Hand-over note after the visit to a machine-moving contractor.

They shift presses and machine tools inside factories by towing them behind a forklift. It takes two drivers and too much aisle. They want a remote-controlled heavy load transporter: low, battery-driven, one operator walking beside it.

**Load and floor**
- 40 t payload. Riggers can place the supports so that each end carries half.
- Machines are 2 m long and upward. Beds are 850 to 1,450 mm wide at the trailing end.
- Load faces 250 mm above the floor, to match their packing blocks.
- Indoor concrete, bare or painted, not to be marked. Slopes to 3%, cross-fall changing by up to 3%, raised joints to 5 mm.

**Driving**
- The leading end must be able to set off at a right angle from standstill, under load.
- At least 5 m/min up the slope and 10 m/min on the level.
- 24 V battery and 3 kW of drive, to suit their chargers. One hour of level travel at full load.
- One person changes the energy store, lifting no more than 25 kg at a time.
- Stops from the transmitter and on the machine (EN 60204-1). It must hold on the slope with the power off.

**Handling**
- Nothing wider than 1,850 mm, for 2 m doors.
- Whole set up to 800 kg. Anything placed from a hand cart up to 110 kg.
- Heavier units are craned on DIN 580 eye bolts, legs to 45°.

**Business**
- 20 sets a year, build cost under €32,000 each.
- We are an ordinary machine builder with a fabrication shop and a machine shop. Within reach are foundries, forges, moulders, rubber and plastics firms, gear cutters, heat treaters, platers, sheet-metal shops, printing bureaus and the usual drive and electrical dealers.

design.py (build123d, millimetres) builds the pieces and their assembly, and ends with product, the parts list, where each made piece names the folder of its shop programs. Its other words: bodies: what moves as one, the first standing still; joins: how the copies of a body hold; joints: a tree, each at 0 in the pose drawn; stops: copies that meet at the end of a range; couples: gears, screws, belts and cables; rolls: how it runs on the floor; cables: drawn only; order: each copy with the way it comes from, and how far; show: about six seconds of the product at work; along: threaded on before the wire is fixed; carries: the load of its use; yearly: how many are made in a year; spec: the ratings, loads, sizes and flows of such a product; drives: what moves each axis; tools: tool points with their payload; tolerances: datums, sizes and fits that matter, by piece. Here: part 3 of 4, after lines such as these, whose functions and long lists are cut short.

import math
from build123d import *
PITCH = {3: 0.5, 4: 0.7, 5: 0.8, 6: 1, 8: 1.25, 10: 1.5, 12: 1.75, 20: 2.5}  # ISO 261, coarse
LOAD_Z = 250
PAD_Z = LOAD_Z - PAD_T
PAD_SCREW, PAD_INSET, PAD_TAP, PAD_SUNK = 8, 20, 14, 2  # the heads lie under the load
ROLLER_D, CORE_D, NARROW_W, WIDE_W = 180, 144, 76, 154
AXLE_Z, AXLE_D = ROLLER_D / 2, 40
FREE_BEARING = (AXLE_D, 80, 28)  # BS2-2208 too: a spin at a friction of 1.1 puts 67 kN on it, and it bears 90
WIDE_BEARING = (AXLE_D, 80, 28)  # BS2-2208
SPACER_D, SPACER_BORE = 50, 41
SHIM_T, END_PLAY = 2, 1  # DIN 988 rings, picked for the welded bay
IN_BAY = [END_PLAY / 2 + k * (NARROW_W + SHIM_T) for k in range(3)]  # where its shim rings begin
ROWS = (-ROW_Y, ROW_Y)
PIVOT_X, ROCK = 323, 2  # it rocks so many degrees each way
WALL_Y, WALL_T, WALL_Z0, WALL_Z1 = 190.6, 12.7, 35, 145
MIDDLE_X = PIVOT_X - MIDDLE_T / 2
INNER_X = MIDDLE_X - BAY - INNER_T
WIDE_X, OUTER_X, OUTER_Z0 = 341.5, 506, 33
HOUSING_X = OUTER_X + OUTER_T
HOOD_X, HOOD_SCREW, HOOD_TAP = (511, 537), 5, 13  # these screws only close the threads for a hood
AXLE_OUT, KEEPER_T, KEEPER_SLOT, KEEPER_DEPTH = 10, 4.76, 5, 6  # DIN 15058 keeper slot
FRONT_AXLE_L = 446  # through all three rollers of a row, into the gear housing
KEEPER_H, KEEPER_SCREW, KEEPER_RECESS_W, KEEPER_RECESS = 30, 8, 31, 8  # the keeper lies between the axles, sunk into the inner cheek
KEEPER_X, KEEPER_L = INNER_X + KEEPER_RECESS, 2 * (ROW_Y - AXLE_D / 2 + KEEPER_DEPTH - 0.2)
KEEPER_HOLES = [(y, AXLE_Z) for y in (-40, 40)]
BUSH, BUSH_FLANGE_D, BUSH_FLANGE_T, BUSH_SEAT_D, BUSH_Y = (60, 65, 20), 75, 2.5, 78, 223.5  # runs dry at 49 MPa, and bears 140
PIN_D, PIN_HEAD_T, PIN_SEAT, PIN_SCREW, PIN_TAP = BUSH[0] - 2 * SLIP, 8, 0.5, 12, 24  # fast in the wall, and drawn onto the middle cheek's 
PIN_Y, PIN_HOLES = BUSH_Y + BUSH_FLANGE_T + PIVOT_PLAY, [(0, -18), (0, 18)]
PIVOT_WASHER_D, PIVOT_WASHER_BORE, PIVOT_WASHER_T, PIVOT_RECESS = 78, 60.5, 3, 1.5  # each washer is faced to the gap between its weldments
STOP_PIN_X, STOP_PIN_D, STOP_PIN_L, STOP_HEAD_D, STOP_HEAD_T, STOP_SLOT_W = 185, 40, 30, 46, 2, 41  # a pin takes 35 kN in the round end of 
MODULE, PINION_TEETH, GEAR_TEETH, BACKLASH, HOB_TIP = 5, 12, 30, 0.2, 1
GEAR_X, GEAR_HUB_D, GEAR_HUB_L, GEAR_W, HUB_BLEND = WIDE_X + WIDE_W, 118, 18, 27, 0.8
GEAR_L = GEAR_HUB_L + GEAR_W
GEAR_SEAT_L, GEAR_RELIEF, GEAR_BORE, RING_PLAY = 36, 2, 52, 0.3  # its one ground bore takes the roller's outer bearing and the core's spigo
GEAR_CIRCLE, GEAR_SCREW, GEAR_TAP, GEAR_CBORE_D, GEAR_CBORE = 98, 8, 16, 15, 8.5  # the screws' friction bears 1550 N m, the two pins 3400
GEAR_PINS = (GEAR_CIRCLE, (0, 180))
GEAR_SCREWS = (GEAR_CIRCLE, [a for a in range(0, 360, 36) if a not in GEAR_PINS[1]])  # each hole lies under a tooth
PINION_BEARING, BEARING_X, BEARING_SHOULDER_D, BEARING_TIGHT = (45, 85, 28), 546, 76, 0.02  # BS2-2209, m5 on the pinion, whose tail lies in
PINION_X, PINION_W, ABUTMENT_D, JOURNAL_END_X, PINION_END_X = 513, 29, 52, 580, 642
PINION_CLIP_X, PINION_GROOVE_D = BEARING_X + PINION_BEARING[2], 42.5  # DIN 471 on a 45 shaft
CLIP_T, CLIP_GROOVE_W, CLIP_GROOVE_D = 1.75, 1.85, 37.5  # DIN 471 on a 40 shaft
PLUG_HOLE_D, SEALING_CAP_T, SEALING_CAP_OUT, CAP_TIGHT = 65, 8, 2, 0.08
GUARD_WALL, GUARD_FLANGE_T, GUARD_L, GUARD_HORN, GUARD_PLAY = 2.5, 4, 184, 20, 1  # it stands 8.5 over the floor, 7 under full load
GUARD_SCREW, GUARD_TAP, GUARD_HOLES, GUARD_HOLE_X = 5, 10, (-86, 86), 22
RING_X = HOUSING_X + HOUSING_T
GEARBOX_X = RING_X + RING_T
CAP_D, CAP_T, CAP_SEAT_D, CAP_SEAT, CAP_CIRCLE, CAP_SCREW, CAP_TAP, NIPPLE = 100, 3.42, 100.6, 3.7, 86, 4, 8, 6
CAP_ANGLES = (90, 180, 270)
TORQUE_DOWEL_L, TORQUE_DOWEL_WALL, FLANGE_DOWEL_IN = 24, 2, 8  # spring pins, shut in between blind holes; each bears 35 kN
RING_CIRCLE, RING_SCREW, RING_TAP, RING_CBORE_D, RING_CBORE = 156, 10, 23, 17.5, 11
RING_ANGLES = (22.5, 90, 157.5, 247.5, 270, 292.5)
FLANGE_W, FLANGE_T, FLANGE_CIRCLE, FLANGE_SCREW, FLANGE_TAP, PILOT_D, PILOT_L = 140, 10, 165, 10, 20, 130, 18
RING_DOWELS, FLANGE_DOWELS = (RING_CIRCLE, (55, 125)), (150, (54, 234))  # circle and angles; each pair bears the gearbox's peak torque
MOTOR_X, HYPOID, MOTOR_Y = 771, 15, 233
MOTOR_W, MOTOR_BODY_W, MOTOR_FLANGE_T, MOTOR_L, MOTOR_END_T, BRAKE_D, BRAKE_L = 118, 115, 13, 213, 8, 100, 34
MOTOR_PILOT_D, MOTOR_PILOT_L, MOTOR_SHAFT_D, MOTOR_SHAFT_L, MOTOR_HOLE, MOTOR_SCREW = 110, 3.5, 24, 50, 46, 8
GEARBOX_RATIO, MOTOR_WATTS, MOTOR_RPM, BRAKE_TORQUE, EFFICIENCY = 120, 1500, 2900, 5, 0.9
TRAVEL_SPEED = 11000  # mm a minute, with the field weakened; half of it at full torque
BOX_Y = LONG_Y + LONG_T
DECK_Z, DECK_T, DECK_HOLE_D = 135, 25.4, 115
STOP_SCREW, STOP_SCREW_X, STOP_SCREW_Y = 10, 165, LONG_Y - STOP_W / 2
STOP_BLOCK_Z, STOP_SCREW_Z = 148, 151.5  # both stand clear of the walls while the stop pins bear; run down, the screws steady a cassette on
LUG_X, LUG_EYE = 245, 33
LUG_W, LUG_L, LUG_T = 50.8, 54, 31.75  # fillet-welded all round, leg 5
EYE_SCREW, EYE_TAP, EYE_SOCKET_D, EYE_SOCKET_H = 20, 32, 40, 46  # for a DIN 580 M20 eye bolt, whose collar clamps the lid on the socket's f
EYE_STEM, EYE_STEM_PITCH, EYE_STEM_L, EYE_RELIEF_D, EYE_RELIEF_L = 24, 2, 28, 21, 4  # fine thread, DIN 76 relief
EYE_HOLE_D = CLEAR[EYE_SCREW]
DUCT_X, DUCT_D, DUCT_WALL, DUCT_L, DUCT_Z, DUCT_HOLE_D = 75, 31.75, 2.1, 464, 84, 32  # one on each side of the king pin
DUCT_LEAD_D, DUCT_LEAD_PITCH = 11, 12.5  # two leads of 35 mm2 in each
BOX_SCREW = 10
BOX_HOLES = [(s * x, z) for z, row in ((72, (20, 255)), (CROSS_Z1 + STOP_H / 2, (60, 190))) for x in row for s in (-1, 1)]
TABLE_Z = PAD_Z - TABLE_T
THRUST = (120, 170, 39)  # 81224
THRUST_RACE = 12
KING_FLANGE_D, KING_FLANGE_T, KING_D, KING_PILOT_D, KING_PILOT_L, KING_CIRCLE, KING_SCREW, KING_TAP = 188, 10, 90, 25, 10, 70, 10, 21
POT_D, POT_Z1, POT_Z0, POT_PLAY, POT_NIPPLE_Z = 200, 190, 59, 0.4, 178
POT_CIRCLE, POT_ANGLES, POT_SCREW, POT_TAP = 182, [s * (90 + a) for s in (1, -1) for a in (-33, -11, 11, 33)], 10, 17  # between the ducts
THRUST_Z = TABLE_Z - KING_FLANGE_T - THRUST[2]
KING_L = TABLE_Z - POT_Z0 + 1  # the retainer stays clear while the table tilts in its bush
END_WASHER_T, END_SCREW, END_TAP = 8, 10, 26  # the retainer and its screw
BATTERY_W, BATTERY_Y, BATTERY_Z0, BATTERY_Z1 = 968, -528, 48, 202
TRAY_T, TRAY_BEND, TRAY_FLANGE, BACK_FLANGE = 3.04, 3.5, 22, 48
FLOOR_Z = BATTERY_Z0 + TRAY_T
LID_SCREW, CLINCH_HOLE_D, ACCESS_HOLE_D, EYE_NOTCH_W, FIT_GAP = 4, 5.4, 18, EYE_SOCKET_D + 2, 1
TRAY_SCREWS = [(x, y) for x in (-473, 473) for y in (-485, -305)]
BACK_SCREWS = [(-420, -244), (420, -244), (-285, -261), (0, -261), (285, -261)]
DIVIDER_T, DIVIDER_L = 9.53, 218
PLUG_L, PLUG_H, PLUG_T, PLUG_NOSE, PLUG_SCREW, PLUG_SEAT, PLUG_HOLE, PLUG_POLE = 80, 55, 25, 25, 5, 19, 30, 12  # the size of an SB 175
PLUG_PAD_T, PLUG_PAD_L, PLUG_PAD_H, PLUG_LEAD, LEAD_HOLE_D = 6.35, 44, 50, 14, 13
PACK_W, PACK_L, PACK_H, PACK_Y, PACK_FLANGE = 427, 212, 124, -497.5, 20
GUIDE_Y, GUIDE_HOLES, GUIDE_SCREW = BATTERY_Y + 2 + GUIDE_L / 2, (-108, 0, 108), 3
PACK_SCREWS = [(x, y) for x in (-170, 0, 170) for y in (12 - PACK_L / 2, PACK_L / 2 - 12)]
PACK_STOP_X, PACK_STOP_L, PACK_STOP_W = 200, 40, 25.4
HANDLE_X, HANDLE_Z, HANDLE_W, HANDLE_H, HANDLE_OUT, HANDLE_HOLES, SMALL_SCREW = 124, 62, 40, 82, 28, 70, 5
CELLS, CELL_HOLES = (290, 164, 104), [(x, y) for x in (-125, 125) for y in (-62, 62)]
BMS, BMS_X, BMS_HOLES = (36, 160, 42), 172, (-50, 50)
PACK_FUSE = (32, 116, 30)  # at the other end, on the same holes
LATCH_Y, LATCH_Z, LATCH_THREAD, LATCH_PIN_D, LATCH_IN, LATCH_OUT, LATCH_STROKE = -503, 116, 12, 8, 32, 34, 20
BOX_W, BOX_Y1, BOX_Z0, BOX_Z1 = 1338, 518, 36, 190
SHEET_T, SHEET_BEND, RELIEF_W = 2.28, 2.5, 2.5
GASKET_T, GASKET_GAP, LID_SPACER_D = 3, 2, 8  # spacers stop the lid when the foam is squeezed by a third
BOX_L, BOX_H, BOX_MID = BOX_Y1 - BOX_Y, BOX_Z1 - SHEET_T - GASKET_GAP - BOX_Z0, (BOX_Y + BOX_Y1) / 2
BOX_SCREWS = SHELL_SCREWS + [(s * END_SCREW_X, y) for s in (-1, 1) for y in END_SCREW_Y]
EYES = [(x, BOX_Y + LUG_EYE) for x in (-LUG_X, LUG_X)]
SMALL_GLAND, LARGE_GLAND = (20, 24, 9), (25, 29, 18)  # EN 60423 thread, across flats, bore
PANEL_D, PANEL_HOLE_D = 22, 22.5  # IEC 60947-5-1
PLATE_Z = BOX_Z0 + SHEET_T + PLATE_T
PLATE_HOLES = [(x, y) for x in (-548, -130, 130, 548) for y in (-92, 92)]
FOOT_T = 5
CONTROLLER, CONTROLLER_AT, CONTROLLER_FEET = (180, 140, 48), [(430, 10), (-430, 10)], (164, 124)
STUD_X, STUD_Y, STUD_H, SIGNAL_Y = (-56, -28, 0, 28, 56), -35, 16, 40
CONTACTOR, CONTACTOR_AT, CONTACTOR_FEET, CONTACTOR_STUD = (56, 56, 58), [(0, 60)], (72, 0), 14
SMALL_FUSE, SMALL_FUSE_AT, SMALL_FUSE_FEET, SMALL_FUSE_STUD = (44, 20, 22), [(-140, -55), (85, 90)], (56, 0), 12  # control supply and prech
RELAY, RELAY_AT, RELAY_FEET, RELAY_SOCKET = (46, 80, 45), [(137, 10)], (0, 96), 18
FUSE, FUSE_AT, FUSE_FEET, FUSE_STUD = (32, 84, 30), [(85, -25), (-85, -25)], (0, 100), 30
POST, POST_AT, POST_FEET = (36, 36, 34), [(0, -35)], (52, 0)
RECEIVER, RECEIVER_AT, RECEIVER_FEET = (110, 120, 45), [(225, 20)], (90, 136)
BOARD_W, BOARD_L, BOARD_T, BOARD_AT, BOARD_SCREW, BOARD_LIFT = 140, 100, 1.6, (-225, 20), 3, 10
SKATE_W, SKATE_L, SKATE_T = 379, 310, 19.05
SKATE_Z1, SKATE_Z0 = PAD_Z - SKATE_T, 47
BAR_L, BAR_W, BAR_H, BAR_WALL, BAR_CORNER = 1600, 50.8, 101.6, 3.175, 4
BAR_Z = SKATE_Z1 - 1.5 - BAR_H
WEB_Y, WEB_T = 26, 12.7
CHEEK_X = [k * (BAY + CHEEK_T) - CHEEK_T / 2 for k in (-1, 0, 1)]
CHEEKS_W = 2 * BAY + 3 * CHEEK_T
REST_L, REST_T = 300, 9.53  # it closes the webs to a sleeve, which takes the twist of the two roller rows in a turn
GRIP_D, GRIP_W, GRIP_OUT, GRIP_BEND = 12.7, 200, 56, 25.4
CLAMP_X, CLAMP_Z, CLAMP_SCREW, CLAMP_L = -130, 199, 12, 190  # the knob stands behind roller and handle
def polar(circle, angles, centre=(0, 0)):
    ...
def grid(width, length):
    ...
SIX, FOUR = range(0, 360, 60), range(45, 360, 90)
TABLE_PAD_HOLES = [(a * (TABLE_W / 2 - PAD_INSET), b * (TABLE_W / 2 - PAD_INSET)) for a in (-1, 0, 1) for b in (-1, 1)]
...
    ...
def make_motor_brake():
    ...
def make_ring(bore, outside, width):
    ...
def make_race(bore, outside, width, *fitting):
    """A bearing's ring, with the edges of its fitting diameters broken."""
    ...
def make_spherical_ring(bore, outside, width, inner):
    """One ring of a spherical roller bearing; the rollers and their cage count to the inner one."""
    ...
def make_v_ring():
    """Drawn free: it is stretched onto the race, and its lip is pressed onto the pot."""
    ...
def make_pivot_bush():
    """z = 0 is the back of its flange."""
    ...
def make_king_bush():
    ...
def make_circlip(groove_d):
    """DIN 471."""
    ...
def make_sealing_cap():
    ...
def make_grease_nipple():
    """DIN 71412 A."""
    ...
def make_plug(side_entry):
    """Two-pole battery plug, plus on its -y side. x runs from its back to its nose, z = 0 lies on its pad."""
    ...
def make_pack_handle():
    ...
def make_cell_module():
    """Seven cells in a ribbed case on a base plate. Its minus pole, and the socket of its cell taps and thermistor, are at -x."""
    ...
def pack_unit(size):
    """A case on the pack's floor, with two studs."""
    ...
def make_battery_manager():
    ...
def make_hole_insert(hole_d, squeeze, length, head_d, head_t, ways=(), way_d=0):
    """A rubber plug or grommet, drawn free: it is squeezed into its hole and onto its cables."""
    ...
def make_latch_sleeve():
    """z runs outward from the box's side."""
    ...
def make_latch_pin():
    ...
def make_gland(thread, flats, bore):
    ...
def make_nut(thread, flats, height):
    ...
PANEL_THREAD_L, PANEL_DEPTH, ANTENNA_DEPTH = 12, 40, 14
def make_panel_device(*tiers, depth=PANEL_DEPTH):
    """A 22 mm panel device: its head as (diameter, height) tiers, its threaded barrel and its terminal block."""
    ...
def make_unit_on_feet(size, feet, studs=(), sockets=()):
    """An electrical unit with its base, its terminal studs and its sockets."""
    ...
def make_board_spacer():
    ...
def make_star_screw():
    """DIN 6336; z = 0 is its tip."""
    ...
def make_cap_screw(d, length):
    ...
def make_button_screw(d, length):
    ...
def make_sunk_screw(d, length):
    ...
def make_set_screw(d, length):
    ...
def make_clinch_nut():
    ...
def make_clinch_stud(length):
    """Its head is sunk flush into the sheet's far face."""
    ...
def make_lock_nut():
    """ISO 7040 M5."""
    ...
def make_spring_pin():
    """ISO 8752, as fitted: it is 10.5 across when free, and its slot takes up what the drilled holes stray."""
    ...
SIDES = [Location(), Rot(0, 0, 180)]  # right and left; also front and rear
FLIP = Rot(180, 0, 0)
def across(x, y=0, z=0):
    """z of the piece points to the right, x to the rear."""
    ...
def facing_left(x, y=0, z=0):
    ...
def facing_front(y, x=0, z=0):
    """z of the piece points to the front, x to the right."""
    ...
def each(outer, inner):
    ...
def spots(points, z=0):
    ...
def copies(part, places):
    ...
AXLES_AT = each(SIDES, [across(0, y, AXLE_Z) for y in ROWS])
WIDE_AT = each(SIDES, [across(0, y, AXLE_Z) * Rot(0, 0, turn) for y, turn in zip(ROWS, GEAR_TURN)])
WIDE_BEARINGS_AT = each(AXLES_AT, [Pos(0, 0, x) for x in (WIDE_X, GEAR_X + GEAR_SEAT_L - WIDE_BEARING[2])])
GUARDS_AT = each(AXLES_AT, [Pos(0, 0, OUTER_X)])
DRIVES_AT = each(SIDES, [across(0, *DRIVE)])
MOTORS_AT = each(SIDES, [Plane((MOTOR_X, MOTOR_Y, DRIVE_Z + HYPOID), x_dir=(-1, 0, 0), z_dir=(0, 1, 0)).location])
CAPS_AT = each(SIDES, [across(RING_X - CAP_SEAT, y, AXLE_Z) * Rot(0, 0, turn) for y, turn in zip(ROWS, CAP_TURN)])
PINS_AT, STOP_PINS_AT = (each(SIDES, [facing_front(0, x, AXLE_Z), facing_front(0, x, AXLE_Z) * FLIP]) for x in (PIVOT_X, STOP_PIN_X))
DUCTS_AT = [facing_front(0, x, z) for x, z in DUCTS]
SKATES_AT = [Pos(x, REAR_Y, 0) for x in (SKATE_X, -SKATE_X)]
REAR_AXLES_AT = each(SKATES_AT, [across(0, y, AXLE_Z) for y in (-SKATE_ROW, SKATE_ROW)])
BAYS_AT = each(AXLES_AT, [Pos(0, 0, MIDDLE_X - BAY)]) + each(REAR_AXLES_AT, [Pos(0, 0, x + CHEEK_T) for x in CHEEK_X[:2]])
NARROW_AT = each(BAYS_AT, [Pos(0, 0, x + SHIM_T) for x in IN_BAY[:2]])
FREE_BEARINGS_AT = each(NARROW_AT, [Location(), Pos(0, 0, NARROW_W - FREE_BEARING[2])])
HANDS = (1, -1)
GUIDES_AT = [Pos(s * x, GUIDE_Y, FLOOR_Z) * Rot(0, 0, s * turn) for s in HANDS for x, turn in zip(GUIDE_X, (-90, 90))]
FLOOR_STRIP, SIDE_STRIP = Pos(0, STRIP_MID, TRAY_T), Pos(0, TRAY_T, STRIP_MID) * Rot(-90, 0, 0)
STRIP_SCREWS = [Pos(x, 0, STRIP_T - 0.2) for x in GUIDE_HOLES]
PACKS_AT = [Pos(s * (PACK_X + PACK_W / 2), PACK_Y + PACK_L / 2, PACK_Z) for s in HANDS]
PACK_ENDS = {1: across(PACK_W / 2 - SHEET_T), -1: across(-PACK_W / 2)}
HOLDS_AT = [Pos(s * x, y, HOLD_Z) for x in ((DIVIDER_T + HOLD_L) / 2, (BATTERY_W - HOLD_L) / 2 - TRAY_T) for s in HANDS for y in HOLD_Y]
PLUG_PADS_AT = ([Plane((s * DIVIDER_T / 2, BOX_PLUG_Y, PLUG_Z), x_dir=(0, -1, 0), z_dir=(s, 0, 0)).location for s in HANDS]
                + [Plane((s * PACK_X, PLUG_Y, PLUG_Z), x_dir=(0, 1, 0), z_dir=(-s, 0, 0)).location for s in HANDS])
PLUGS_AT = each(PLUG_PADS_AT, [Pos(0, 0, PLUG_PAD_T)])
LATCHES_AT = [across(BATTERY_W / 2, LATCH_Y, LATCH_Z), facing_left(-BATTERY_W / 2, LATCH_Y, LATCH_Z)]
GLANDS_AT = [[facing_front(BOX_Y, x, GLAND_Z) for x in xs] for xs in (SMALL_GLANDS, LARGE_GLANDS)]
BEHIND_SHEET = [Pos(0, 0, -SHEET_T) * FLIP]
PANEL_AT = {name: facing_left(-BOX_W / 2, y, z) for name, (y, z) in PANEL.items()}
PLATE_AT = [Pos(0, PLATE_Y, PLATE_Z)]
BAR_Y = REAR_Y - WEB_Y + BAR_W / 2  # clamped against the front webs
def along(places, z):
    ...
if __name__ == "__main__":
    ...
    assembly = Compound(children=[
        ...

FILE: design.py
        *copies(make_hole_insert(DUCT_D - 2 * DUCT_WALL, 0.9, 12, 32, 3, grid(0, DUCT_LEAD_PITCH), DUCT_LEAD_D), along(each(DUCTS_AT, [Location(), FLIP]), DUCT_L / 2)),  # Duct grommet
        *copies(make_set_screw(STOP_SCREW, 20), each(SIDES, spots([(STOP_SCREW_X, s * STOP_SCREW_Y) for s in (-1, 1)], STOP_SCREW_Z + 20))),  # Stop screw, thread lock
        *copies(make_stop_pin(), along(STOP_PINS_AT, BOX_Y - STOP_HEAD_T)),  # Stop pin
        *copies(make_pivot_bush(), along(PINS_AT, BUSH_Y)),  # Pivot bush
        *copies(make_pivot_pin(), along(PINS_AT, PIN_Y)),  # Pivot pin
        *copies(make_cap_screw(PIN_SCREW, 65), each(PINS_AT, spots(PIN_HOLES, PIN_Y + PIN_HEAD_T))),  # Pivot screw, thread lock
        *copies(make_bearing_pot(), [Pos(0, 0, DECK_Z)]),  # Bearing pot
        *copies(make_cap_screw(POT_SCREW, 40), each(spots(polar(POT_CIRCLE, POT_ANGLES), DECK_Z - DECK_T), [FLIP])),  # Pot screw, thread lock
        *copies(make_king_bush(), [Pos(0, 0, POT_Z0)]),  # King bush
        *copies(make_race(THRUST[0] + 3, THRUST[1], THRUST[2] - THRUST_RACE, THRUST[1]), [Pos(0, 0, THRUST_Z)]),  # Thrust bearing rollers
        *copies(make_race(*THRUST[:2], THRUST_RACE, THRUST[0]), [Pos(0, 0, THRUST_Z + THRUST[2] - THRUST_RACE)]),  # Thrust bearing race
        *copies(make_v_ring(), [Pos(0, 0, POT_Z1)]),  # Dust seal
        *copies(make_king_pin(), [Pos(0, 0, TABLE_Z)]),  # King pin
        *copies(make_retainer(), [Pos(0, 0, TABLE_Z - KING_L) * FLIP]),  # Retainer
        *copies(make_sunk_screw(END_SCREW, 30), [Pos(0, 0, TABLE_Z - KING_L - END_WASHER_T) * FLIP]),  # End screw, thread lock
        *copies(make_turntable_plate(), [Pos(0, 0, TABLE_Z)]),  # Turntable plate
        *copies(make_sunk_screw(KING_SCREW, 50), spots(polar(KING_CIRCLE, SIX), PAD_Z)),  # Turntable screw, thread lock
        *copies(make_turntable_pad(), [Pos(0, 0, PAD_Z)]),  # Turntable pad
        *copies(make_sunk_screw(PAD_SCREW, 20), spots(TABLE_PAD_HOLES, LOAD_Z - PAD_SUNK) + each(SKATES_AT, spots(SKATE_PAD_HOLES, LOAD_Z - PAD_SUNK))),  # Pad screw, thread lock
        *copies(make_cassette_wall(), each(SIDES, [facing_front(-WALL_Y), Pos(0, 0, 2 * AXLE_Z) * FLIP * facing_front(-WALL_Y)])),  # Cassette wall

        *copies(make_inner_cheek(), each(SIDES, [across(INNER_X)])),  # Inner cheek
        *copies(make_middle_cheek(), each(SIDES, [across(MIDDLE_X)])),  # Middle cheek
        *copies(make_outer_cheek(), each(SIDES, [across(OUTER_X)])),  # Outer cheek
        *copies(make_pivot_washer(), along(PINS_AT, WALL_Y + WALL_T - PIVOT_RECESS)),  # Pivot washer
        *copies(make_button_screw(HOOD_SCREW, 10), each(SIDES, spots([(x, s * (WALL_Y + WALL_T / 2)) for s in (-1, 1) for x in HOOD_X], WALL_Z1))),  # Wall screw, thread lock
        *copies(make_front_axle(), each(SIDES, [across(KEEPER_X - AXLE_OUT, y, AXLE_Z) * Rot(0, 0, math.copysign(90, y)) for y in ROWS])),  # Front axle
        *copies(make_axle_keeper(), each(SIDES, [across(KEEPER_X - KEEPER_T)])),  # Axle keeper
        *copies(make_button_screw(KEEPER_SCREW, 16), each(SIDES, [facing_left(KEEPER_X - KEEPER_T, y, z) for y, z in KEEPER_HOLES])),  # Keeper screw, thread lock
        *copies(make_narrow_core(), NARROW_AT),  # Narrow roller core
        *copies(make_narrow_tread(), NARROW_AT),  # Narrow tread
        *copies(make_spherical_ring(*FREE_BEARING, inner=False), FREE_BEARINGS_AT),  # Roller bearing outer
        *copies(make_spherical_ring(*FREE_BEARING, inner=True), FREE_BEARINGS_AT),  # Roller bearing inner
        *copies(make_bearing_spacer(), along(NARROW_AT, FREE_BEARING[2])),  # Bearing spacer
        *copies(make_ring(AXLE_D, SPACER_D, SHIM_T), each(BAYS_AT, [Pos(0, 0, x) for x in IN_BAY]) + along(AXLES_AT, WIDE_X - SHIM_T)),  # Shim ring
        *copies(make_wide_core(), along(WIDE_AT, WIDE_X)),  # Wide roller core
        *copies(make_wide_tread(), along(WIDE_AT, WIDE_X)),  # Wide tread
        *copies(make_spherical_ring(*WIDE_BEARING, inner=False), WIDE_BEARINGS_AT),  # Wide bearing outer
        *copies(make_spherical_ring(*WIDE_BEARING, inner=True), WIDE_BEARINGS_AT),  # Wide bearing inner
        *copies(make_roller_gear(), along(WIDE_AT, GEAR_X)),  # Roller gear
        *copies(make_cap_screw(GEAR_SCREW, 50), each(WIDE_AT, spots(polar(*GEAR_SCREWS), GEAR_X + GEAR_L - GEAR_CBORE))),  # Gear screw, thread lock
        *copies(make_gear_spacer(), along(AXLES_AT, GEAR_X + GEAR_SEAT_L)),  # Gear spacer
        *copies(make_gear_guard(), GUARDS_AT),  # Gear guard
        *copies(make_button_screw(GUARD_SCREW, 12), each(GUARDS_AT, [facing_front(OUTER_Z0 - AXLE_Z - GUARD_FLANGE_T, u, GUARD_HOLE_X) for u in GUARD_HOLES])),  # Guard screw, thread lock
        *copies(make_sealing_cap(), along(DRIVES_AT, OUTER_X - SEALING_CAP_OUT)),  # Sealing cap
        *copies(make_gear_housing(), each(SIDES, [across(HOUSING_X)])),  # Gear housing
        *copies(make_gear_cap(), CAPS_AT),  # Gear cap
        *copies(make_sunk_screw(CAP_SCREW, 8), each(CAPS_AT, spots(polar(CAP_CIRCLE, CAP_ANGLES), CAP_T))),  # Cap screw, thread lock
        *copies(make_grease_nipple(), along(CAPS_AT, CAP_T) + [SIDES[1] * facing_front(-POT_D / 2, 0, POT_NIPPLE_Z)]),  # Grease nipple
        *copies(make_adapter_ring(), along(DRIVES_AT, RING_X)),  # Adapter ring
        *copies(make_spring_pin(), each(DRIVES_AT, spots(polar(*RING_DOWELS), RING_X - TORQUE_DOWEL_L / 2) + spots(polar(*FLANGE_DOWELS), GEARBOX_X + FLANGE_DOWEL_IN - TORQUE_DOWEL_L))
                + each(WIDE_AT, spots(polar(*GEAR_PINS), GEAR_X - TORQUE_DOWEL_L / 2))),  # Torque dowel
        *copies(make_cap_screw(RING_SCREW, 55), each(DRIVES_AT, spots(polar(RING_CIRCLE, RING_ANGLES), GEARBOX_X - RING_CBORE))),  # Ring screw, thread lock
        *copies(make_pinion(), along(DRIVES_AT, PINION_X)),  # Pinion
        *copies(make_spherical_ring(*PINION_BEARING, inner=False), along(DRIVES_AT, BEARING_X)),  # Pinion bearing outer
        *copies(make_spherical_ring(*PINION_BEARING, inner=True), along(DRIVES_AT, BEARING_X)),  # Pinion bearing inner
        *copies(make_circlip(PINION_GROOVE_D), along(DRIVES_AT, PINION_CLIP_X)),  # Bearing circlip
        *copies(make_gearbox(), along(DRIVES_AT, GEARBOX_X)),  # Gearbox
        *copies(make_gearbox_output(), along(DRIVES_AT, GEARBOX_X)),  # Gearbox output
        *copies(make_gearbox_input(), MOTORS_AT),  # Gearbox input
        *copies(make_cap_screw(FLANGE_SCREW, 25), each(DRIVES_AT, spots(polar(FLANGE_CIRCLE, FOUR), GEARBOX_X + FLANGE_T))),  # Gearbox screw, thread lock
        *copies(make_motor(), MOTORS_AT),  # Motor stator
        *copies(make_motor_rotor(), MOTORS_AT),  # Motor rotor
        *copies(make_ring(25.4, 52, 16), along(MOTORS_AT, MOTOR_L - 20)),  # Motor encoder
        *copies(make_motor_brake(), along(MOTORS_AT, MOTOR_L)),  # Motor brake
        *copies(make_cap_screw(MOTOR_SCREW, 25), each(MOTORS_AT, spots(grid(2 * MOTOR_HOLE, 2 * MOTOR_HOLE), MOTOR_FLANGE_T))),  # Motor screw, thread lock
        *copies(make_battery_tray(), [Pos(0, BATTERY_Y, BATTERY_Z0) * Rot(0, 0, 90)]),  # Battery tray
        *copies(make_battery_back(), [facing_front(-BOX_Y)]),  # Battery back
        *copies(make_divider(), [across(-DIVIDER_T / 2)]),  # Divider
        *copies(make_hold_down(), HOLDS_AT),  # Hold down
        *copies(make_pack_stop(), [Pos(s * PACK_STOP_X, PACK_Y + PACK_L + PACK_STOP_W / 2, FLOOR_Z) for s in HANDS]),  # Pack stop
        *copies(make_battery_lid(), [Pos(0, 0, BATTERY_Z1) * FLIP]),  # Battery lid
        *copies(make_cap_screw(BOX_SCREW, 20), [side * facing_front(-BOX_Y - t, x, z) for side, t in zip(SIDES, (TRAY_T, SHEET_T)) for x, z in BOX_HOLES]),  # Box screw, thread lock
        *copies(make_button_screw(LID_SCREW, 10), spots(TRAY_SCREWS + BACK_SCREWS, BATTERY_Z1) + spots(BOX_SCREWS, BOX_Z1) + each(PACKS_AT, spots(PACK_SCREWS, PACK_H + SHEET_T))),  # Lid screw, thread lock
        *copies(make_clinch_nut(), each(spots(TRAY_SCREWS + BACK_SCREWS, BATTERY_Z1 - 2 * TRAY_T) + spots(BOX_SCREWS, BOX_Z0 + BOX_H - SHEET_T) + each(PACKS_AT, spots(PACK_SCREWS, PACK_H - SHEET_T)), [FLIP])),  # Clinch nut
        *copies(make_guide_angle(), GUIDES_AT),  # Guide angle
        *copies(make_guide_strip(), each(GUIDES_AT, [FLOOR_STRIP, SIDE_STRIP])),  # Guide strip
        *copies(make_sunk_screw(GUIDE_SCREW, 8), each(each(GUIDES_AT, [FLOOR_STRIP, SIDE_STRIP]), STRIP_SCREWS)),  # Strip screw, thread lock
        *copies(make_latch_sleeve(), LATCHES_AT),  # Latch sleeve
        *copies(make_latch_pin(), LATCHES_AT),  # Latch pin
        *copies(make_nut(LATCH_THREAD, 18, 6), each(along(LATCHES_AT, -TRAY_T), [FLIP])),  # Latch nut, thread lock
        *copies(make_plug_pad(), PLUG_PADS_AT),  # Plug pad
        *copies(make_plug(side_entry=False), PLUGS_AT[:2]),  # Battery plug
        *copies(make_plug(side_entry=True), PLUGS_AT[2:]),  # Pack plug
        *copies(make_cap_screw(PLUG_SCREW, 25), each(PLUGS_AT, spots(PLUG_BOLTS, PLUG_SEAT))),  # Plug screw, nylon patch
        *copies(make_pack_shell(), PACKS_AT),  # Pack shell
        *copies(make_pack_end(), [pack * PACK_ENDS[s] for pack, s in zip(PACKS_AT, HANDS)]),  # Pack end
        *copies(make_pack_plug_end(), [pack * PACK_ENDS[-s] for pack, s in zip(PACKS_AT, HANDS)]),  # Pack plug end
        *copies(make_pack_lid(), along(PACKS_AT, PACK_H)),  # Pack lid
        *copies(make_pack_handle(), each(PACKS_AT, [facing_front(-PACK_L / 2, x, HANDLE_Z) for x in (-HANDLE_X, HANDLE_X)])),  # Pack handle
        *copies(make_button_screw(SMALL_SCREW, 12), each(PACKS_AT, [facing_front(SHEET_T - PACK_L / 2, x, z) * FLIP for x, z in PACK_GRIP_HOLES])),  # Handle screw, thread lock
        *copies(make_cell_module(), [pack * Pos(0, 0, SHEET_T) * side for pack, side in zip(PACKS_AT, SIDES)]),  # Battery cells
        *copies(make_battery_manager(), [pack * Pos(-s * BMS_X, 0, SHEET_T) for pack, s in zip(PACKS_AT, HANDS)]),  # Battery manager
        *copies(pack_unit(PACK_FUSE), [pack * Pos(s * BMS_X, 0, SHEET_T) for pack, s in zip(PACKS_AT, HANDS)]),  # Pack fuse
        *copies(make_hole_insert(LEAD_HOLE_D, 0.2, PLUG_PAD_T + SHEET_T - 0.5, 17, 1.5, [(0, 0)], 10.2), each(each(PLUG_PADS_AT[2:], spots(PLUG_LEADS, -SHEET_T)), [FLIP])),  # Lead grommet
        *copies(make_button_screw(SMALL_SCREW, 12), each(each(PACKS_AT, spots(PACK_FLOOR_HOLES)), [FLIP])),  # Cell screw, thread lock
        *copies(make_box_shell(), [Pos(0, 0, BOX_Z0)]),  # Box shell
        *copies(make_panel_end(), [across(-BOX_W / 2, BOX_MID)]),  # Panel end
        *copies(make_plain_end(), [SIDES[1] * across(-BOX_W / 2, -BOX_MID)]),  # Plain end
        *copies(make_lid_gasket(), [Pos(0, 0, BOX_Z0 + BOX_H)]),  # Lid gasket
        *copies(make_box_lid(), [Pos(0, 0, BOX_Z1 - SHEET_T)]),  # Box lid
        *copies(make_ring(4.3, LID_SPACER_D, GASKET_GAP), spots(BOX_SCREWS, BOX_Z0 + BOX_H)),  # Lid spacer
        *copies(make_hole_insert(EYE_HOLE_D, 0.4, 2, EYE_HOLE_D + 1.5, 0.5), spots(EYES, BOX_Z1)),  # Eye plug
        *copies(make_hole_insert(ACCESS_HOLE_D, 0.4, 4, 19.5, 0.5), [SIDES[1] * facing_front(-BOX_Y1, x, z) for x, z in BOX_HOLES]),  # Access plug
        *copies(make_gland(*SMALL_GLAND), GLANDS_AT[0]),  # Small gland
        *copies(make_nut(SMALL_GLAND[0], 26, 6), each(GLANDS_AT[0], BEHIND_SHEET)),  # Small gland nut
        *copies(make_gland(*LARGE_GLAND), GLANDS_AT[1]),  # Large gland
        *copies(make_nut(LARGE_GLAND[0], 32, 6), each(GLANDS_AT[1], BEHIND_SHEET)),  # Large gland nut
        *copies(make_panel_device((29, 10), (18, 8), (40, 14)), [PANEL_AT["stop"]]),  # Emergency stop button
        *copies(make_panel_device((29, 10), (20, 6)), [PANEL_AT["key"]]),  # Key switch
        *copies(make_panel_device((29, 8), (22, 3)), [PANEL_AT["reset"]]),  # Reset button
        *copies(make_panel_device((30, 9)), [PANEL_AT["hours"]]),  # Hour meter
        *copies(make_panel_device((29, 15)), [PANEL_AT["alarm"]]),  # Reversing alarm
        *copies(make_panel_device((44, 18), depth=ANTENNA_DEPTH), [PANEL_AT["antenna"]]),  # Antenna
        *copies(make_nut(PANEL_D, 27, 6), each(PANEL_AT.values(), BEHIND_SHEET)),  # Panel nut
        *copies(make_mounting_plate(), PLATE_AT),  # Mounting plate
        *copies(make_cap_screw(SMALL_SCREW, 12), each(PLATE_AT, spots(UNIT_HOLES, FOOT_T))),  # Plate screw, thread lock
        *copies(make_clinch_stud(18), each(PLATE_AT, spots(PLATE_HOLES, BOX_Z0 - PLATE_Z))),  # Plate stud
        *copies(make_lock_nut(), each(PLATE_AT, spots(PLATE_HOLES))),  # Plate nut
        *copies(make_unit_on_feet(CONTROLLER, CONTROLLER_FEET, [(x, STUD_Y) for x in STUD_X], [(0, SIGNAL_Y)]), each(PLATE_AT, spots(CONTROLLER_AT))),  # Motor controller
        *copies(make_unit_on_feet(CONTACTOR, CONTACTOR_FEET, grid(0, 2 * CONTACTOR_STUD)), each(PLATE_AT, spots(CONTACTOR_AT))),  # Main contactor
        *copies(make_unit_on_feet(FUSE, FUSE_FEET, grid(0, 2 * FUSE_STUD)), each(PLATE_AT, spots(FUSE_AT))),  # Main fuse
        *copies(make_unit_on_feet(POST, POST_FEET, [(0, 0)]), each(PLATE_AT, spots(POST_AT))),  # Minus post
        *copies(make_unit_on_feet(SMALL_FUSE, SMALL_FUSE_FEET, grid(2 * SMALL_FUSE_STUD, 0)), each(PLATE_AT, spots(SMALL_FUSE_AT))),  # Control fuse
        *copies(make_unit_on_feet(RELAY, RELAY_FEET, sockets=grid(0, 2 * RELAY_SOCKET)), each(PLATE_AT, spots(RELAY_AT))),  # Safety relay
        *copies(make_unit_on_feet(RECEIVER, RECEIVER_FEET, sockets=[(0, -SIGNAL_Y), (0, SIGNAL_Y)]), each(PLATE_AT, spots(RECEIVER_AT))),  # Radio receiver
        *copies(make_board_spacer(), each(PLATE_AT, spots(SPACER_HOLES))),  # Board spacer
        *copies(make_control_board(), each(PLATE_AT, spots([BOARD_AT], BOARD_LIFT))),  # Control board
        *copies(make_cap_screw(BOARD_SCREW, 6), each(PLATE_AT, spots(SPACER_HOLES, BOARD_LIFT + BOARD_T))),  # Board screw, thread lock
        *copies(make_skate_top(), along(SKATES_AT, SKATE_Z1)),  # Skate top
        *copies(make_skate_web(), each(SKATES_AT, each(SIDES, [facing_front(-WEB_Y)]))),  # Skate web
        *copies(make_skate_cheek(), each(SKATES_AT, each(SIDES[::-1], [across(x) for x in CHEEK_X]))),  # Skate cheek
        *copies(make_bar_rest(), along(SKATES_AT, BAR_Z - REST_T)),  # Bar rest
        *copies(make_skate_handle(), each(SKATES_AT, each(SIDES[::-1], [Pos(0, SKATE_L / 2, SKATE_Z1 + GRIP_D / 2)]))),  # Skate handle
        *copies(make_skate_pad(), along(SKATES_AT, PAD_Z)),  # Skate pad
        *copies(make_rear_axle(), REAR_AXLES_AT),  # Rear axle
        *copies(make_circlip(CLIP_GROOVE_D), each(REAR_AXLES_AT, [Pos(0, 0, z) for z in (-CHEEKS_W / 2 - END_PLAY / 2 - CLIP_T, CHEEKS_W / 2 + END_PLAY / 2)])),  # Axle circlip
        *copies(make_star_screw(), each(SKATES_AT, [facing_front(BAR_W - WEB_Y, CLAMP_X, CLAMP_Z) * FLIP])),  # Clamp screw
        *copies(make_bar(), [Pos(0, BAR_Y, BAR_Z + BAR_H / 2)]),  # Bar
    ])


# ---------------------------------------------------------------- the product

RED, SILVER, GREY, BLUE, BLACK = "#b8161a paint", "#c9c9ce paint", "#4c4a4e paint", "#1e20c4 paint", "#4e4d52 paint"
ZINC, FLAKE, STEEL, AMBER, PAD_GREY = "zinc steel", "zinc flake steel", "steel", "#bd8428 plastic", "#9d9a9d plastic"
S355, S235, DC01, C45, CRMO, GEAR_STEEL = "structural steel S355", "mild steel S235", "steel DC01", "steel C45", "alloy steel 42CrMo4", "case-hardening steel 16MnCr5"
MADE = [
    (S355, RED, ["Deck", "Cross plate", "Long plate", "Stop bar", "Stop block", "Lifting lug", "Bearing pot", "Turntable plate", "Cassette wall", "Inner cheek",
                 "Middle cheek", "Outer cheek", "Gear housing", "Skate top", "Skate web", "Skate cheek"]),
    (S235, RED, ["Cable duct", "Skate handle", "Bar rest"]),  # the track that the bar slides on is masked, and greased
    (S235, ZINC, ["Axle keeper", "Bearing spacer", "Bar"]),
    (C45, ZINC, ["King pin", "Retainer", "Gear spacer", "Adapter ring", "Wide roller core", "Eye socket"]),
    (CRMO, ZINC, ["Stop pin", "Front axle", "Rear axle"]),
    (CRMO, "chrome", ["Pivot pin"]),
    (GEAR_STEEL, STEEL, ["Pinion", "Roller gear"]),
    ("phosphor bronze", "bronze", ["Pivot washer"]),
    ("aluminium 6061-T6", "aluminium", ["Narrow roller core", "Mounting plate"]),
    ("TPU", AMBER, ["Narrow tread", "Wide tread"]),  # polyurethane of 92 Shore A, which bears the 176 N a mm of width at full load
    ("rubber NBR", PAD_GREY, ["Turntable pad", "Skate pad"]),
    ("foam", "grey plastic", ["Lid gasket"]),
    (DC01, ZINC, ["Gear cap"]),
    (DC01, SILVER, ["Battery tray", "Battery back", "Battery lid", "Guide angle", "Box shell", "Panel end", "Plain end", "Box lid"]),
    (S235, SILVER, ["Divider", "Plug pad", "Pack stop", "Hold down"]),
    (DC01, GREY, ["Pack shell", "Pack end", "Pack plug end", "Pack lid"]),
    ("HDPE", "#1f9a22 plastic", ["Guide strip"]),
    ("PA12", "black plastic", ["Gear guard"]),
    ("FR4", "green", ["Control board"]),
]
STANDARD = {
    "Stop screw": "ISO4026 M10x20", "Pivot screw": "ISO4762 M12x65 12.9", "Pot screw": "ISO4762 M10x40", "End screw": "ISO10642 M10x30", "Turntable screw": "ISO10642 M10x50",
    "Pad screw": "ISO10642 M8x20", "Wall screw": "ISO7380 M5x10", "Keeper screw": "ISO7380 M8x16", "Cap screw": "ISO10642 M4x8",
    "Ring screw": "ISO4762 M10x55 12.9", "Gearbox screw": "ISO4762 M10x25 12.9", "Motor screw": "ISO4762 M8x25",
    "Box screw": "ISO4762 M10x20", "Lid screw": "ISO7380 M4x10", "Clinch nut": "CLINCH M4", "Strip screw": "ISO10642 M3x8", "Latch nut": "ISO4035 M12",
    "Plug screw": "ISO4762 M5x25", "Handle screw": "ISO7380 M5x12", "Cell screw": "ISO7380 M5x12", "Plate screw": "ISO4762 M5x12", "Board screw": "ISO4762 M3x6",
    "Plate stud": "STUD M5x18", "Plate nut": "ISO7040 M5", "Gear screw": "ISO4762 M8x50 12.9", "Guard screw": "ISO7380 M5x12",
}
# The drive reverses under load, so every fixing screw is locked; liquid thread lock would crack the plugs.
LOCKS = {**{name: "thread lock" for name in STANDARD if name.endswith("screw")}, "Latch nut": "thread lock", "Plug screw": "nylon patch"}
GEARBOX = f"right-angle planetary gearbox {GEARBOX_RATIO}:1, size 140, 600 N m lasting and 1100 at peak, keyed hypoid input, hollow splined output, oil filled"
MOTOR = f"three-phase motor 24 V 1.5 kW {MOTOR_RPM} to {2 * MOTOR_RPM} rpm, with incremental encoder, temperature sensor and spring-applied brake {BRAKE_TORQUE} N m"
LATCH = "cam-action spring plunger M12, pin 8, with its return spring"


def unit(name, finish, material, grams, threads=None, **more):
    return {"bought": name, "finish": finish, "material": material, "grams": grams, **({"threads": threads} if threads else {}), **more}


def thread(male, d, z0, z1, at=(0, 0), pitch=None):
    return {"male": male, "d": d, "pitch": pitch or PITCH[d], "from": [*at, z0], "to": [*at, z1]}


def bearing(piece, name, outer, inner):
    return {f"{piece} outer": unit(name, STEEL, "steel", outer), f"{piece} inner": unit(name, STEEL, "steel", inner)}


def on_panel(name, finish, grams):
    return unit(name, finish, "PA6", grams, [thread(True, PANEL_D, 0, -PANEL_THREAD_L, pitch=1.5)])


PACK_FEET = [thread(False, SMALL_SCREW, 0, 11, (0, y)) for y in BMS_HOLES]
BOUGHT = {
    **bearing("Roller bearing", "sealed spherical roller bearing BS2-2208-2RS C3, 40 x 80 x 28", 380, 190),
    **bearing("Wide bearing", "sealed spherical roller bearing BS2-2208-2RS, 40 x 80 x 28", 380, 190),
    **bearing("Pinion bearing", "sealed spherical roller bearing BS2-2209-2RS, 45 x 85 x 28", 440, 220),
    "Thrust bearing rollers": unit("cylindrical roller thrust bearing 81224, 120 x 170 x 39", STEEL, "steel", 1700),
    "Thrust bearing race": unit("cylindrical roller thrust bearing 81224, 120 x 170 x 39", STEEL, "steel", 1000),
    "Dust seal": unit("V-ring seal 170 L", "black rubber", "rubber NBR", 30),
    "Pivot bush": unit("steel-backed PTFE bush 60 x 65 x 20, flange 75, self-lubricating", ZINC, "steel", 90),
    "King bush": unit("steel-backed acetal bush 90 x 95 x 100, with grease pockets", ZINC, "steel", 510),
    "Sealing cap": unit("sealing end cap 65 x 8", ZINC, "steel", 35),
    "Shim ring": unit("shim ring DIN 988 40 x 50 x 2", STEEL, "steel", 11),
    "Torque dowel": unit("heavy slotted spring pin ISO 8752 10 x 24", "blackened steel", "spring steel", 9),
    "Bearing circlip": unit("circlip DIN 471 45 x 1.75", "blackened steel", "spring steel", 7.5, flexible=True),
    "Axle circlip": unit("circlip DIN 471 40 x 1.75", ZINC, "spring steel", 6, flexible=True),
    "Grease nipple": unit("grease nipple DIN 71412 A M6", ZINC, "steel", 3, [thread(True, NIPPLE, 0, -4)]),
    "Gearbox": unit(GEARBOX, BLUE, "cast iron", 16800, [{"male": False, "d": MOTOR_SCREW, "pitch": PITCH[MOTOR_SCREW], "from": [MOTOR_Y, HYPOID + u, MOTOR_X - GEARBOX_X + v],
                                                         "to": [MOTOR_Y - 18, HYPOID + u, MOTOR_X - GEARBOX_X + v]} for u, v in grid(2 * MOTOR_HOLE, 2 * MOTOR_HOLE)]),
    "Gearbox output": unit(GEARBOX, STEEL, "steel", 4400),
    "Gearbox input": unit(GEARBOX, STEEL, "steel", 1400),
    "Motor stator": unit(MOTOR, BLACK, "aluminium", 9000),
    "Motor rotor": unit(MOTOR, STEEL, "steel", 3500),
    "Motor encoder": unit(MOTOR, "black plastic", "PA6", 80),
    "Motor brake": unit(MOTOR, BLACK, "steel", 1500),
    "Latch sleeve": unit(LATCH, ZINC, "steel", 35, [thread(True, LATCH_THREAD, 0, -11)]),
    "Latch pin": unit(LATCH, ZINC, "steel", 40),
    "Battery plug": unit("two-pole battery plug 175 A, keyed", "#c41e1e plastic", "PC", 130),
    "Pack plug": unit("two-pole battery plug 175 A, keyed, for wall mounting, with right-angle contacts and rear cap", "#c41e1e plastic", "PC", 140),
    "Pack handle": unit("bridge handle 82 x 40, two M5 brass inserts", "#545256 plastic", "PA6-GF30", 50, [thread(False, SMALL_SCREW, 0, 12, at) for at in grid(0, HANDLE_HOLES)]),
    "Battery cells": unit("lithium-polymer battery module 24 V 60 Ah in a hard case, with cell taps and thermistor on a socket, protected by its battery manager", "#3a62b0 plastic", "PP", 9800,
                          [thread(False, SMALL_SCREW, 0, 11, at) for at in CELL_HOLES]),
    "Battery manager": unit("cell protection and balancing module 7S 150 A, with a current limiter for packs in parallel", "black plastic", "aluminium", 550, PACK_FEET),
    "Pack fuse": unit("strip fuse 200 A in its holder, two M5 brass inserts", "#8a2a20 plastic", "PA6-GF30", 150, PACK_FEET),
    "Lead grommet": unit("grommet sleeve for a 13 hole, bore 10", "black rubber", "rubber NBR", 1),
    "Duct grommet": unit("sealing insert for a 27.5 bore, two ways of 11", "black rubber", "rubber NBR", 8),
    "Eye plug": unit(f"flat blanking plug for a {EYE_HOLE_D} hole", "#b8161a plastic", "rubber NBR", 1),
    "Access plug": unit("flat blanking plug for an 18 hole, grey", "#c9c9ce plastic", "rubber NBR", 1),
    "Lid spacer": unit("spacer ring 4.3 x 8 x 2", ZINC, "steel", 0.6),
    "Small gland": unit("cable gland M20 x 1.5", "#b4b2b4 plastic", "PA6", 12, [thread(True, SMALL_GLAND[0], 0, -10, pitch=1.5)]),
    "Small gland nut": unit("gland lock nut M20 x 1.5", "#b4b2b4 plastic", "PA6", 2, [thread(False, SMALL_GLAND[0], 0, 6, pitch=1.5)]),
    "Large gland": unit("cable gland M25 x 1.5, three-hole insert", "#b4b2b4 plastic", "PA6", 18, [thread(True, LARGE_GLAND[0], 0, -10, pitch=1.5)]),
    "Large gland nut": unit("gland lock nut M25 x 1.5", "#b4b2b4 plastic", "PA6", 3, [thread(False, LARGE_GLAND[0], 0, 6, pitch=1.5)]),
    "Emergency stop button": on_panel("emergency stop button 22 mm, two normally closed contacts, 24 V 6 A", "#d01818 plastic", 60),
    "Key switch": on_panel("key switch 22 mm, 24 V 6 A", "black plastic", 60),
    "Reset button": on_panel("push button 22 mm, 24 V", "#2050c0 plastic", 30),

    "Hour meter": on_panel("hour meter 22 mm, 24 V", "black plastic", 30),
    "Reversing alarm": on_panel("panel buzzer 22 mm, 24 V 0.5 W", "black plastic", 30),
    "Antenna": on_panel("outside low-profile antenna 433 MHz on a bulkhead connector", "black plastic", 50),
    "Panel nut": unit("panel nut M22 x 1.5", "black plastic", "PA6", 2, [thread(False, PANEL_D, 0, 6, pitch=1.5)]),
    "Motor controller": unit("three-phase motor controller 24 V 180 A, CAN, with field weakening and a safe torque-off input", "#2c2c30 plastic", "aluminium", 1700),
    "Main contactor": unit("main contactor 300 A, coil 24 V, with mirror contact", "black plastic", "PA6-GF30", 430),
    "Main fuse": unit("strip fuse 150 A in its holder", "#8a2a20 plastic", "PA6-GF30", 140),
    "Minus post": unit("insulated terminal post M8, 300 A", "black plastic", "PA6-GF30", 80),
    "Control fuse": unit("fuse 5 A 32 V, breaking 2 kA, in a holder with two studs", "#8a2a20 plastic", "PA6-GF30", 50),
    "Safety relay": unit("two-channel safety relay 24 V, category 4, with cross-fault detection, monitored reset and feedback loop, three outputs of 6 A", "#d8b020 plastic", "PA6", 220),
    "Radio receiver": unit("radio remote control receiver 24 V, CAN, with two stop relays", "#d8b020 plastic", "PA6", 550),
    "Board spacer": unit("hexagon spacer M3 x 10, male and female", "brass", "brass", 2, [thread(True, BOARD_SCREW, 0, -6), thread(False, BOARD_SCREW, BOARD_LIFT, BOARD_LIFT - 7)]),
    "Clamp screw": unit("star knob screw DIN 6336 M12 x 190", "blackened steel", "steel", 195, [thread(True, CLAMP_SCREW, CLAMP_L, 0)]),
}
THREADS = {"Eye socket": {"threads": [thread(True, EYE_STEM, -EYE_RELIEF_L, -EYE_STEM_L, pitch=EYE_STEM_PITCH), thread(False, EYE_SCREW, EYE_SOCKET_H, EYE_SOCKET_H - EYE_TAP)]},
           "Lifting lug": {"threads": [thread(False, EYE_STEM, LUG_T, 0, (0, LUG_EYE), EYE_STEM_PITCH)]}}


def listed(piece):
    return f"{piece}, {LOCKS[piece]}" if piece in LOCKS else piece


def one(piece, k=0):
    return f"{listed(piece)}-{k + 1}"


def run(piece, count, k=0, skip=0):
    """The k-th run of so many copies."""
    return [one(piece, skip + k * count + i) for i in range(count)]


def share(k, **counts):
    return [copy for piece, count in counts.items() for copy in run(piece.replace("_", " "), count, k)]


def put(what, way=None, travel=0):
    return {"put": [what] if isinstance(what, str) else what, **({"from": list(way), "travel": travel} if way else {})}


def put_along(what, *moves):
    return {**put(what), "path": [list(move) for move in moves]}


def poured(what):  # a tread is cast on its core, and held by the bonding agent, before the bearings go in
    return {**put(what), "in_place": "poured"}


def built(name, steps, way, travel):
    """Built aside, then put in."""
    return [{"group": name, "steps": steps}, put("@" + name, way, travel)]


def rings(piece, k):
    return [one(f"{piece} outer", k), one(f"{piece} inner", k)]


X, Y, Z = Vector(1, 0, 0), Vector(0, 1, 0), Vector(0, 0, 1)
HAND_NAMES = ("right", "left")
AXLE_NAMES = ("right front", "right rear", "left rear", "left front")
DRIVEN = ("right drive", "right rear roller", "left drive", "left front roller")  # the wide rollers' joints
FRONT_FREE, REAR_FREE = range(8), range(8, 24)
bodies, joins, joints, stops, couples, drives = {"frame": []}, [], [], [], [], []


def join(how, first, *others):
    joins.extend([first, other, how] for other in others)


def joint(name, kind, on, moves, at, axis, **more):
    joints.append({"name": name, "type": kind, "on": on, "moves": moves, "at": list(at), "axis": list(axis), **more})


def free_roller(k, on):
    """Lists a narrow roller; gives the steps that build it."""
    name = f"free roller {k + 1}"
    core, tread_copy = one("Narrow roller core", k), one("Narrow tread", k)
    bodies[name] = [core, tread_copy, *run("Roller bearing outer", 2, k)]
    bodies[on] += [*run("Roller bearing inner", 2, k), one("Bearing spacer", k)]
    join("glue", tread_copy, core)
    join("press", core, *run("Roller bearing outer", 2, k))
    out = Plane(NARROW_AT[k]).z_dir
    joint(name, "hinge", on, name, (NARROW_AT[k] * Pos(0, 0, NARROW_W / 2)).position, X)
    return name, [put(core), poured(tread_copy), put(rings("Roller bearing", 2 * k), -out, 35), put(one("Bearing spacer", k), out, 60), put(rings("Roller bearing", 2 * k + 1), out, 35)]


def bay_steps(k, on, way, travel):
    """Two narrow rollers, then their shim rings, which the axle threads and holds."""
    shims = run("Shim ring", len(IN_BAY), k)
    bodies[on] += shims
    return [step for roller in (2 * k, 2 * k + 1) for step in built(*free_roller(roller, on), way, travel)] + [put(shims, way, travel)]


def wide_roller(k, on):
    """Lists a wide roller with its gear; gives the steps that build it."""
    name, out = f"{AXLE_NAMES[k]} roller", Plane(AXLES_AT[k]).z_dir
    core, gear, pins = one("Wide roller core", k), one("Roller gear", k), run("Torque dowel", 2, k, skip=8)
    bodies[name] = pins + share(k, Wide_roller_core=1, Wide_tread=1, Wide_bearing_outer=2, Roller_gear=1, Gear_screw=8)
    bodies[on] += share(k, Wide_bearing_inner=2, Gear_spacer=1)
    joint(DRIVEN[k], "hinge", on, name, (AXLES_AT[k] * Pos(0, 0, WIDE_X + WIDE_W / 2)).position, X)
    join("glue", one("Wide tread", k), core)
    join("press", core, one("Wide bearing outer", 2 * k), *pins)
    join("press", gear, one("Wide bearing outer", 2 * k + 1), *pins)
    hub = [put(gear), put(one("Gear spacer", k), -out, 50), put(rings("Wide bearing", 2 * k + 1), -out, 40)]
    return name, [put(core), poured(one("Wide tread", k)), put(rings("Wide bearing", 2 * k), -out, 35), put(pins, out, 20), *built(f"{AXLE_NAMES[k]} gear", hub, out, 20),
                  put(run("Gear screw", 8, k), out, 65)]


def frame_steps():
    """The centre frame: MAG fillet welds."""
    join("weld", "Deck-1", *run("Cross plate", 2), *run("Long plate", 2))
    steps = [put("Deck-1"), put("Cross plate-1", X, 20), put("Cross plate-2", -X, 20)]
    for k, (out, corners) in enumerate(((-Y, (0, 3)), (Y, (1, 2)))):
        plate, small, bushes = one("Long plate", k), [one("Stop bar", k), *(one("Stop block", i) for i in corners)], [one("Pivot bush", i) for i in corners]
        join("weld", plate, *run("Cross plate", 2), *small, *run("Lifting lug", 2, k), *run("Cable duct", 2))
        join("press", plate, *bushes, *(one("Stop pin", i) for i in corners))
        steps += built(f"long plate {k + 1}", [put(plate), put(small, -out, 20), put(run("Lifting lug", 2, k), out, 20)], out, 40)
    steps.append(put(run("Cable duct", 2), Y, DUCT_L))
    for k in range(2):
        join("press", one("Cable duct", k), *run("Duct grommet", 2, k))
    for k, (out, corners) in enumerate(((-Y, (0, 3)), (Y, (1, 2)))):
        steps.append(put([one("Pivot bush", i) for i in corners] + [one("Duct grommet", i) for i in (k, k + 2)], out, 25))
    return steps


def cassette_steps(s):
    """One side's cassette with its rollers, spur gears and gearbox."""
    out, name, housing = X * HANDS[s], f"{HAND_NAMES[s]} cassette", one("Gear housing", s)
    walls, cheeks = run("Cassette wall", 2, s), share(s, Inner_cheek=1, Middle_cheek=1, Outer_cheek=1)
    bodies[name] = walls + cheeks + share(
        s, Pivot_washer=2, Pivot_pin=2, Pivot_screw=4, Wall_screw=4, Front_axle=2, Axle_keeper=1, Keeper_screw=2, Gear_guard=2, Guard_screw=4, Pinion_bearing_outer=1,
        Sealing_cap=1, Gear_housing=1, Gear_cap=2, Cap_screw=6, Grease_nipple=2, Adapter_ring=1, Torque_dowel=4, Ring_screw=6, Gearbox=1,
        Gearbox_screw=4, Motor_stator=1, Motor_encoder=1, Motor_brake=1, Motor_screw=4)
    rock = f"{HAND_NAMES[s]} rock"
    joint(rock, "hinge", "frame", name, (HANDS[s] * PIVOT_X, 0, AXLE_Z), Y * HANDS[s], range=[-ROCK, ROCK], holds_by="load")  # the floor tilts it
    stops.extend({"joint": rock, "at": at, "between": [walls[0], one("Stop pin", 2 * s)]} for at in (ROCK, -ROCK))
    ahead = Y * -HANDS[s]
    join("weld", housing, *walls, cheeks[2])  # MAG, in bevelled seams that are ground flush
    join("press", cheeks[2], one("Sealing cap", s))
    steps = [put(walls[0]), put(cheeks, -ahead, 20), put(walls[1], -ahead, 20), put(housing, out, 20), put(run("Wall screw", 4, s), Z, 15), put(one("Sealing cap", s), -out, 12)]
    for k, way in ((2 * s, ahead), (2 * s + 1, -ahead)):
        shim = one("Shim ring", len(BAYS_AT) * len(IN_BAY) + k)
        bodies[name].append(shim)
        join("weld", one("Cassette wall", k), *cheeks)
        join("press", one("Cassette wall", k), one("Pivot washer", k))
        steps += [put(one("Pivot washer", k), way, 10), *bay_steps(k, name, Z, ROLLER_D), *built(*wide_roller(k, name), -Z, ROLLER_D), put(shim, Z, ROLLER_D)]
    steps += built(f"{HAND_NAMES[s]} axles", [put(run("Front axle", 2, s)), put(one("Axle keeper", s), Z, 40)], -out, FRONT_AXLE_L)  # the keeper goes home with them
    steps += [put(run("Keeper screw", 2, s), -out, 20), put(run("Gear guard", 2, s), -Z, 45), put(run("Guard screw", 4, s), -Z, 15),
              put(run("Gear cap", 2, s), out, 10), put(share(s, Cap_screw=6, Grease_nipple=2), out, 10), *gearbox_steps(s)]
    steps = built(name, steps, -Z, 220)
    for k, way in ((2 * s, ahead), (2 * s + 1, -ahead)):
        steps += [put([one("Pivot pin", k), one("Stop pin", k)], way, 45), put(run("Pivot screw", 2, k), way, 70)]
    return steps + [put(run("Stop screw", 2, s), Z, 25)]


def gearbox_steps(s):
    """Pinion, ring and gearbox go on while the cassette stands on its inner end, under the press. Gears and spline take a tacky gear grease."""
    out, hand, pinion = X * HANDS[s], HAND_NAMES[s], one("Pinion", s)
    join("press", pinion, one("Pinion bearing inner", s))
    join("snap", pinion, one("Bearing circlip", s))
    join("press", one("Adapter ring", s), *run("Torque dowel", 4, s))
    join("press", one("Gear housing", s), *run("Torque dowel", 2, 2 * s))
    join("press", one("Gearbox", s), *run("Torque dowel", 2, 2 * s + 1))
    shaft = [put(pinion), put(rings("Pinion bearing", s), out, 100), put(one("Bearing circlip", s), out, 70)]
    ring = [put(one("Adapter ring", s)), put(run("Torque dowel", 2, 2 * s), -out, 20), put(run("Torque dowel", 2, 2 * s + 1), out, 20)]
    return [*built(f"{hand} pinion", shaft, out, 70), *built(f"{hand} ring", ring, out, 80), put(run("Ring screw", len(RING_ANGLES), s), out, 70),
            put(share(s, Gearbox=1, Gearbox_output=1, Gearbox_input=1), out, 45), put(run("Gearbox screw", 4, s), out, 225)]


# A side's torque is shared by its two wide rollers. At full load a level floor takes 360 N m, and the steepest slope, 3%, takes 900; the brake holds 1500.
# To spin under the load all twelve treads scrub sideways: for some seconds that takes 1240 N m at a floor friction of 0.5, 1940 at 0.8 and 2580 at 1.1.
# The spur stage reduces 2.5:1, so the gearbox gives 510, 790 and 1050 N m in those spins, 545 at the rated torque and 1090 at the peak.
# Its two meshes share the torque. Their case-hardened flanks bear 1500 MPa for long, and see 710 on the level, 1370 at the rated torque and 1940 for seconds at the peak.
ROLLER_RATIO = GEARBOX_RATIO * GEAR_TEETH / PINION_TEETH
RATED_TORQUE = round(MOTOR_WATTS / (MOTOR_RPM * math.pi / 30) * ROLLER_RATIO * EFFICIENCY)


def drive_steps(s):
    """Lists one side's drive; gives the steps that fit its motor, whose keyed shaft slides in with anti-fretting paste."""
    tail, hand = Y * HANDS[s], HAND_NAMES[s]
    on, pinion, rotor = f"{hand} cassette", f"{hand} pinion", f"{hand} rotor"
    bodies[pinion] = share(s, Pinion=1, Pinion_bearing_inner=1, Bearing_circlip=1, Gearbox_output=1)
    bodies[rotor] = share(s, Motor_rotor=1, Gearbox_input=1)
    joint(pinion, "hinge", on, pinion, (DRIVES_AT[s] * Pos(0, 0, GEARBOX_X)).position, X)
    joint(rotor, "hinge", on, rotor, MOTORS_AT[s].position, tail)
    couples.extend([
        {"follows": pinion, "drive": DRIVEN[2 * s], "ratio": -GEAR_TEETH / PINION_TEETH, "between": [one("Pinion", s), one("Roller gear", 2 * s)]},
        {"follows": DRIVEN[2 * s + 1], "drive": pinion, "ratio": -PINION_TEETH / GEAR_TEETH, "between": [one("Roller gear", 2 * s + 1), one("Pinion", s)]},
        {"follows": rotor, "drive": pinion, "ratio": GEARBOX_RATIO, "between": share(s, Gearbox_input=1, Gearbox_output=1), "unit": True}])
    drives.append({"joint": DRIVEN[2 * s], "by": share(s, Motor_stator=1, Motor_rotor=1), "rated": RATED_TORQUE, "peak": 2 * RATED_TORQUE,
                   "speed": round(math.degrees(TRAVEL_SPEED / 60 / AXLE_Z)), "brake": True})
    return [put(share(s, Motor_stator=1, Motor_rotor=1, Motor_encoder=1, Motor_brake=1), tail, 55), put(run("Motor screw", 4, s), tail, MOTOR_L + 20)]


def turntable_steps():
    bodies["turntable"] = ["King pin-1", "Thrust bearing race-1", "Dust seal-1", "Retainer-1", one("End screw"), "Turntable plate-1", "Turntable pad-1",
                           *share(0, Turntable_screw=6, Pad_screw=6)]
    joint("turntable", "hinge", "frame", "turntable", (0, 0, TABLE_Z), Z)
    join("press", "Bearing pot-1", "King bush-1")
    pot = [put("Bearing pot-1"), put("King bush-1", Z, 140), put("Grease nipple-5", Y, 10), put(["Thrust bearing rollers-1", "Thrust bearing race-1"], Z, 40), put("Dust seal-1", Z, 15),
           put("King pin-1", Z, 160), put("Retainer-1", -Z, 10), put(one("End screw"), -Z, 35)]
    return built("king pin", pot, Z, 150) + [put(run("Pot screw", len(POT_ANGLES)), -Z, 90), put("Turntable plate-1", Z, 15), put(run("Turntable screw", 6), Z, 55),
                                            put("Turntable pad-1", Z, 10), put(run("Pad screw", 6), Z, 25)]


def clinched(sheet, count, skip, way_in):
    """The step that brings a sheet's nuts under its flange and presses them in."""
    nuts = run("Clinch nut", count, 0, skip)
    join("press", sheet, *nuts)
    return put_along(nuts, Z * -5, way_in)
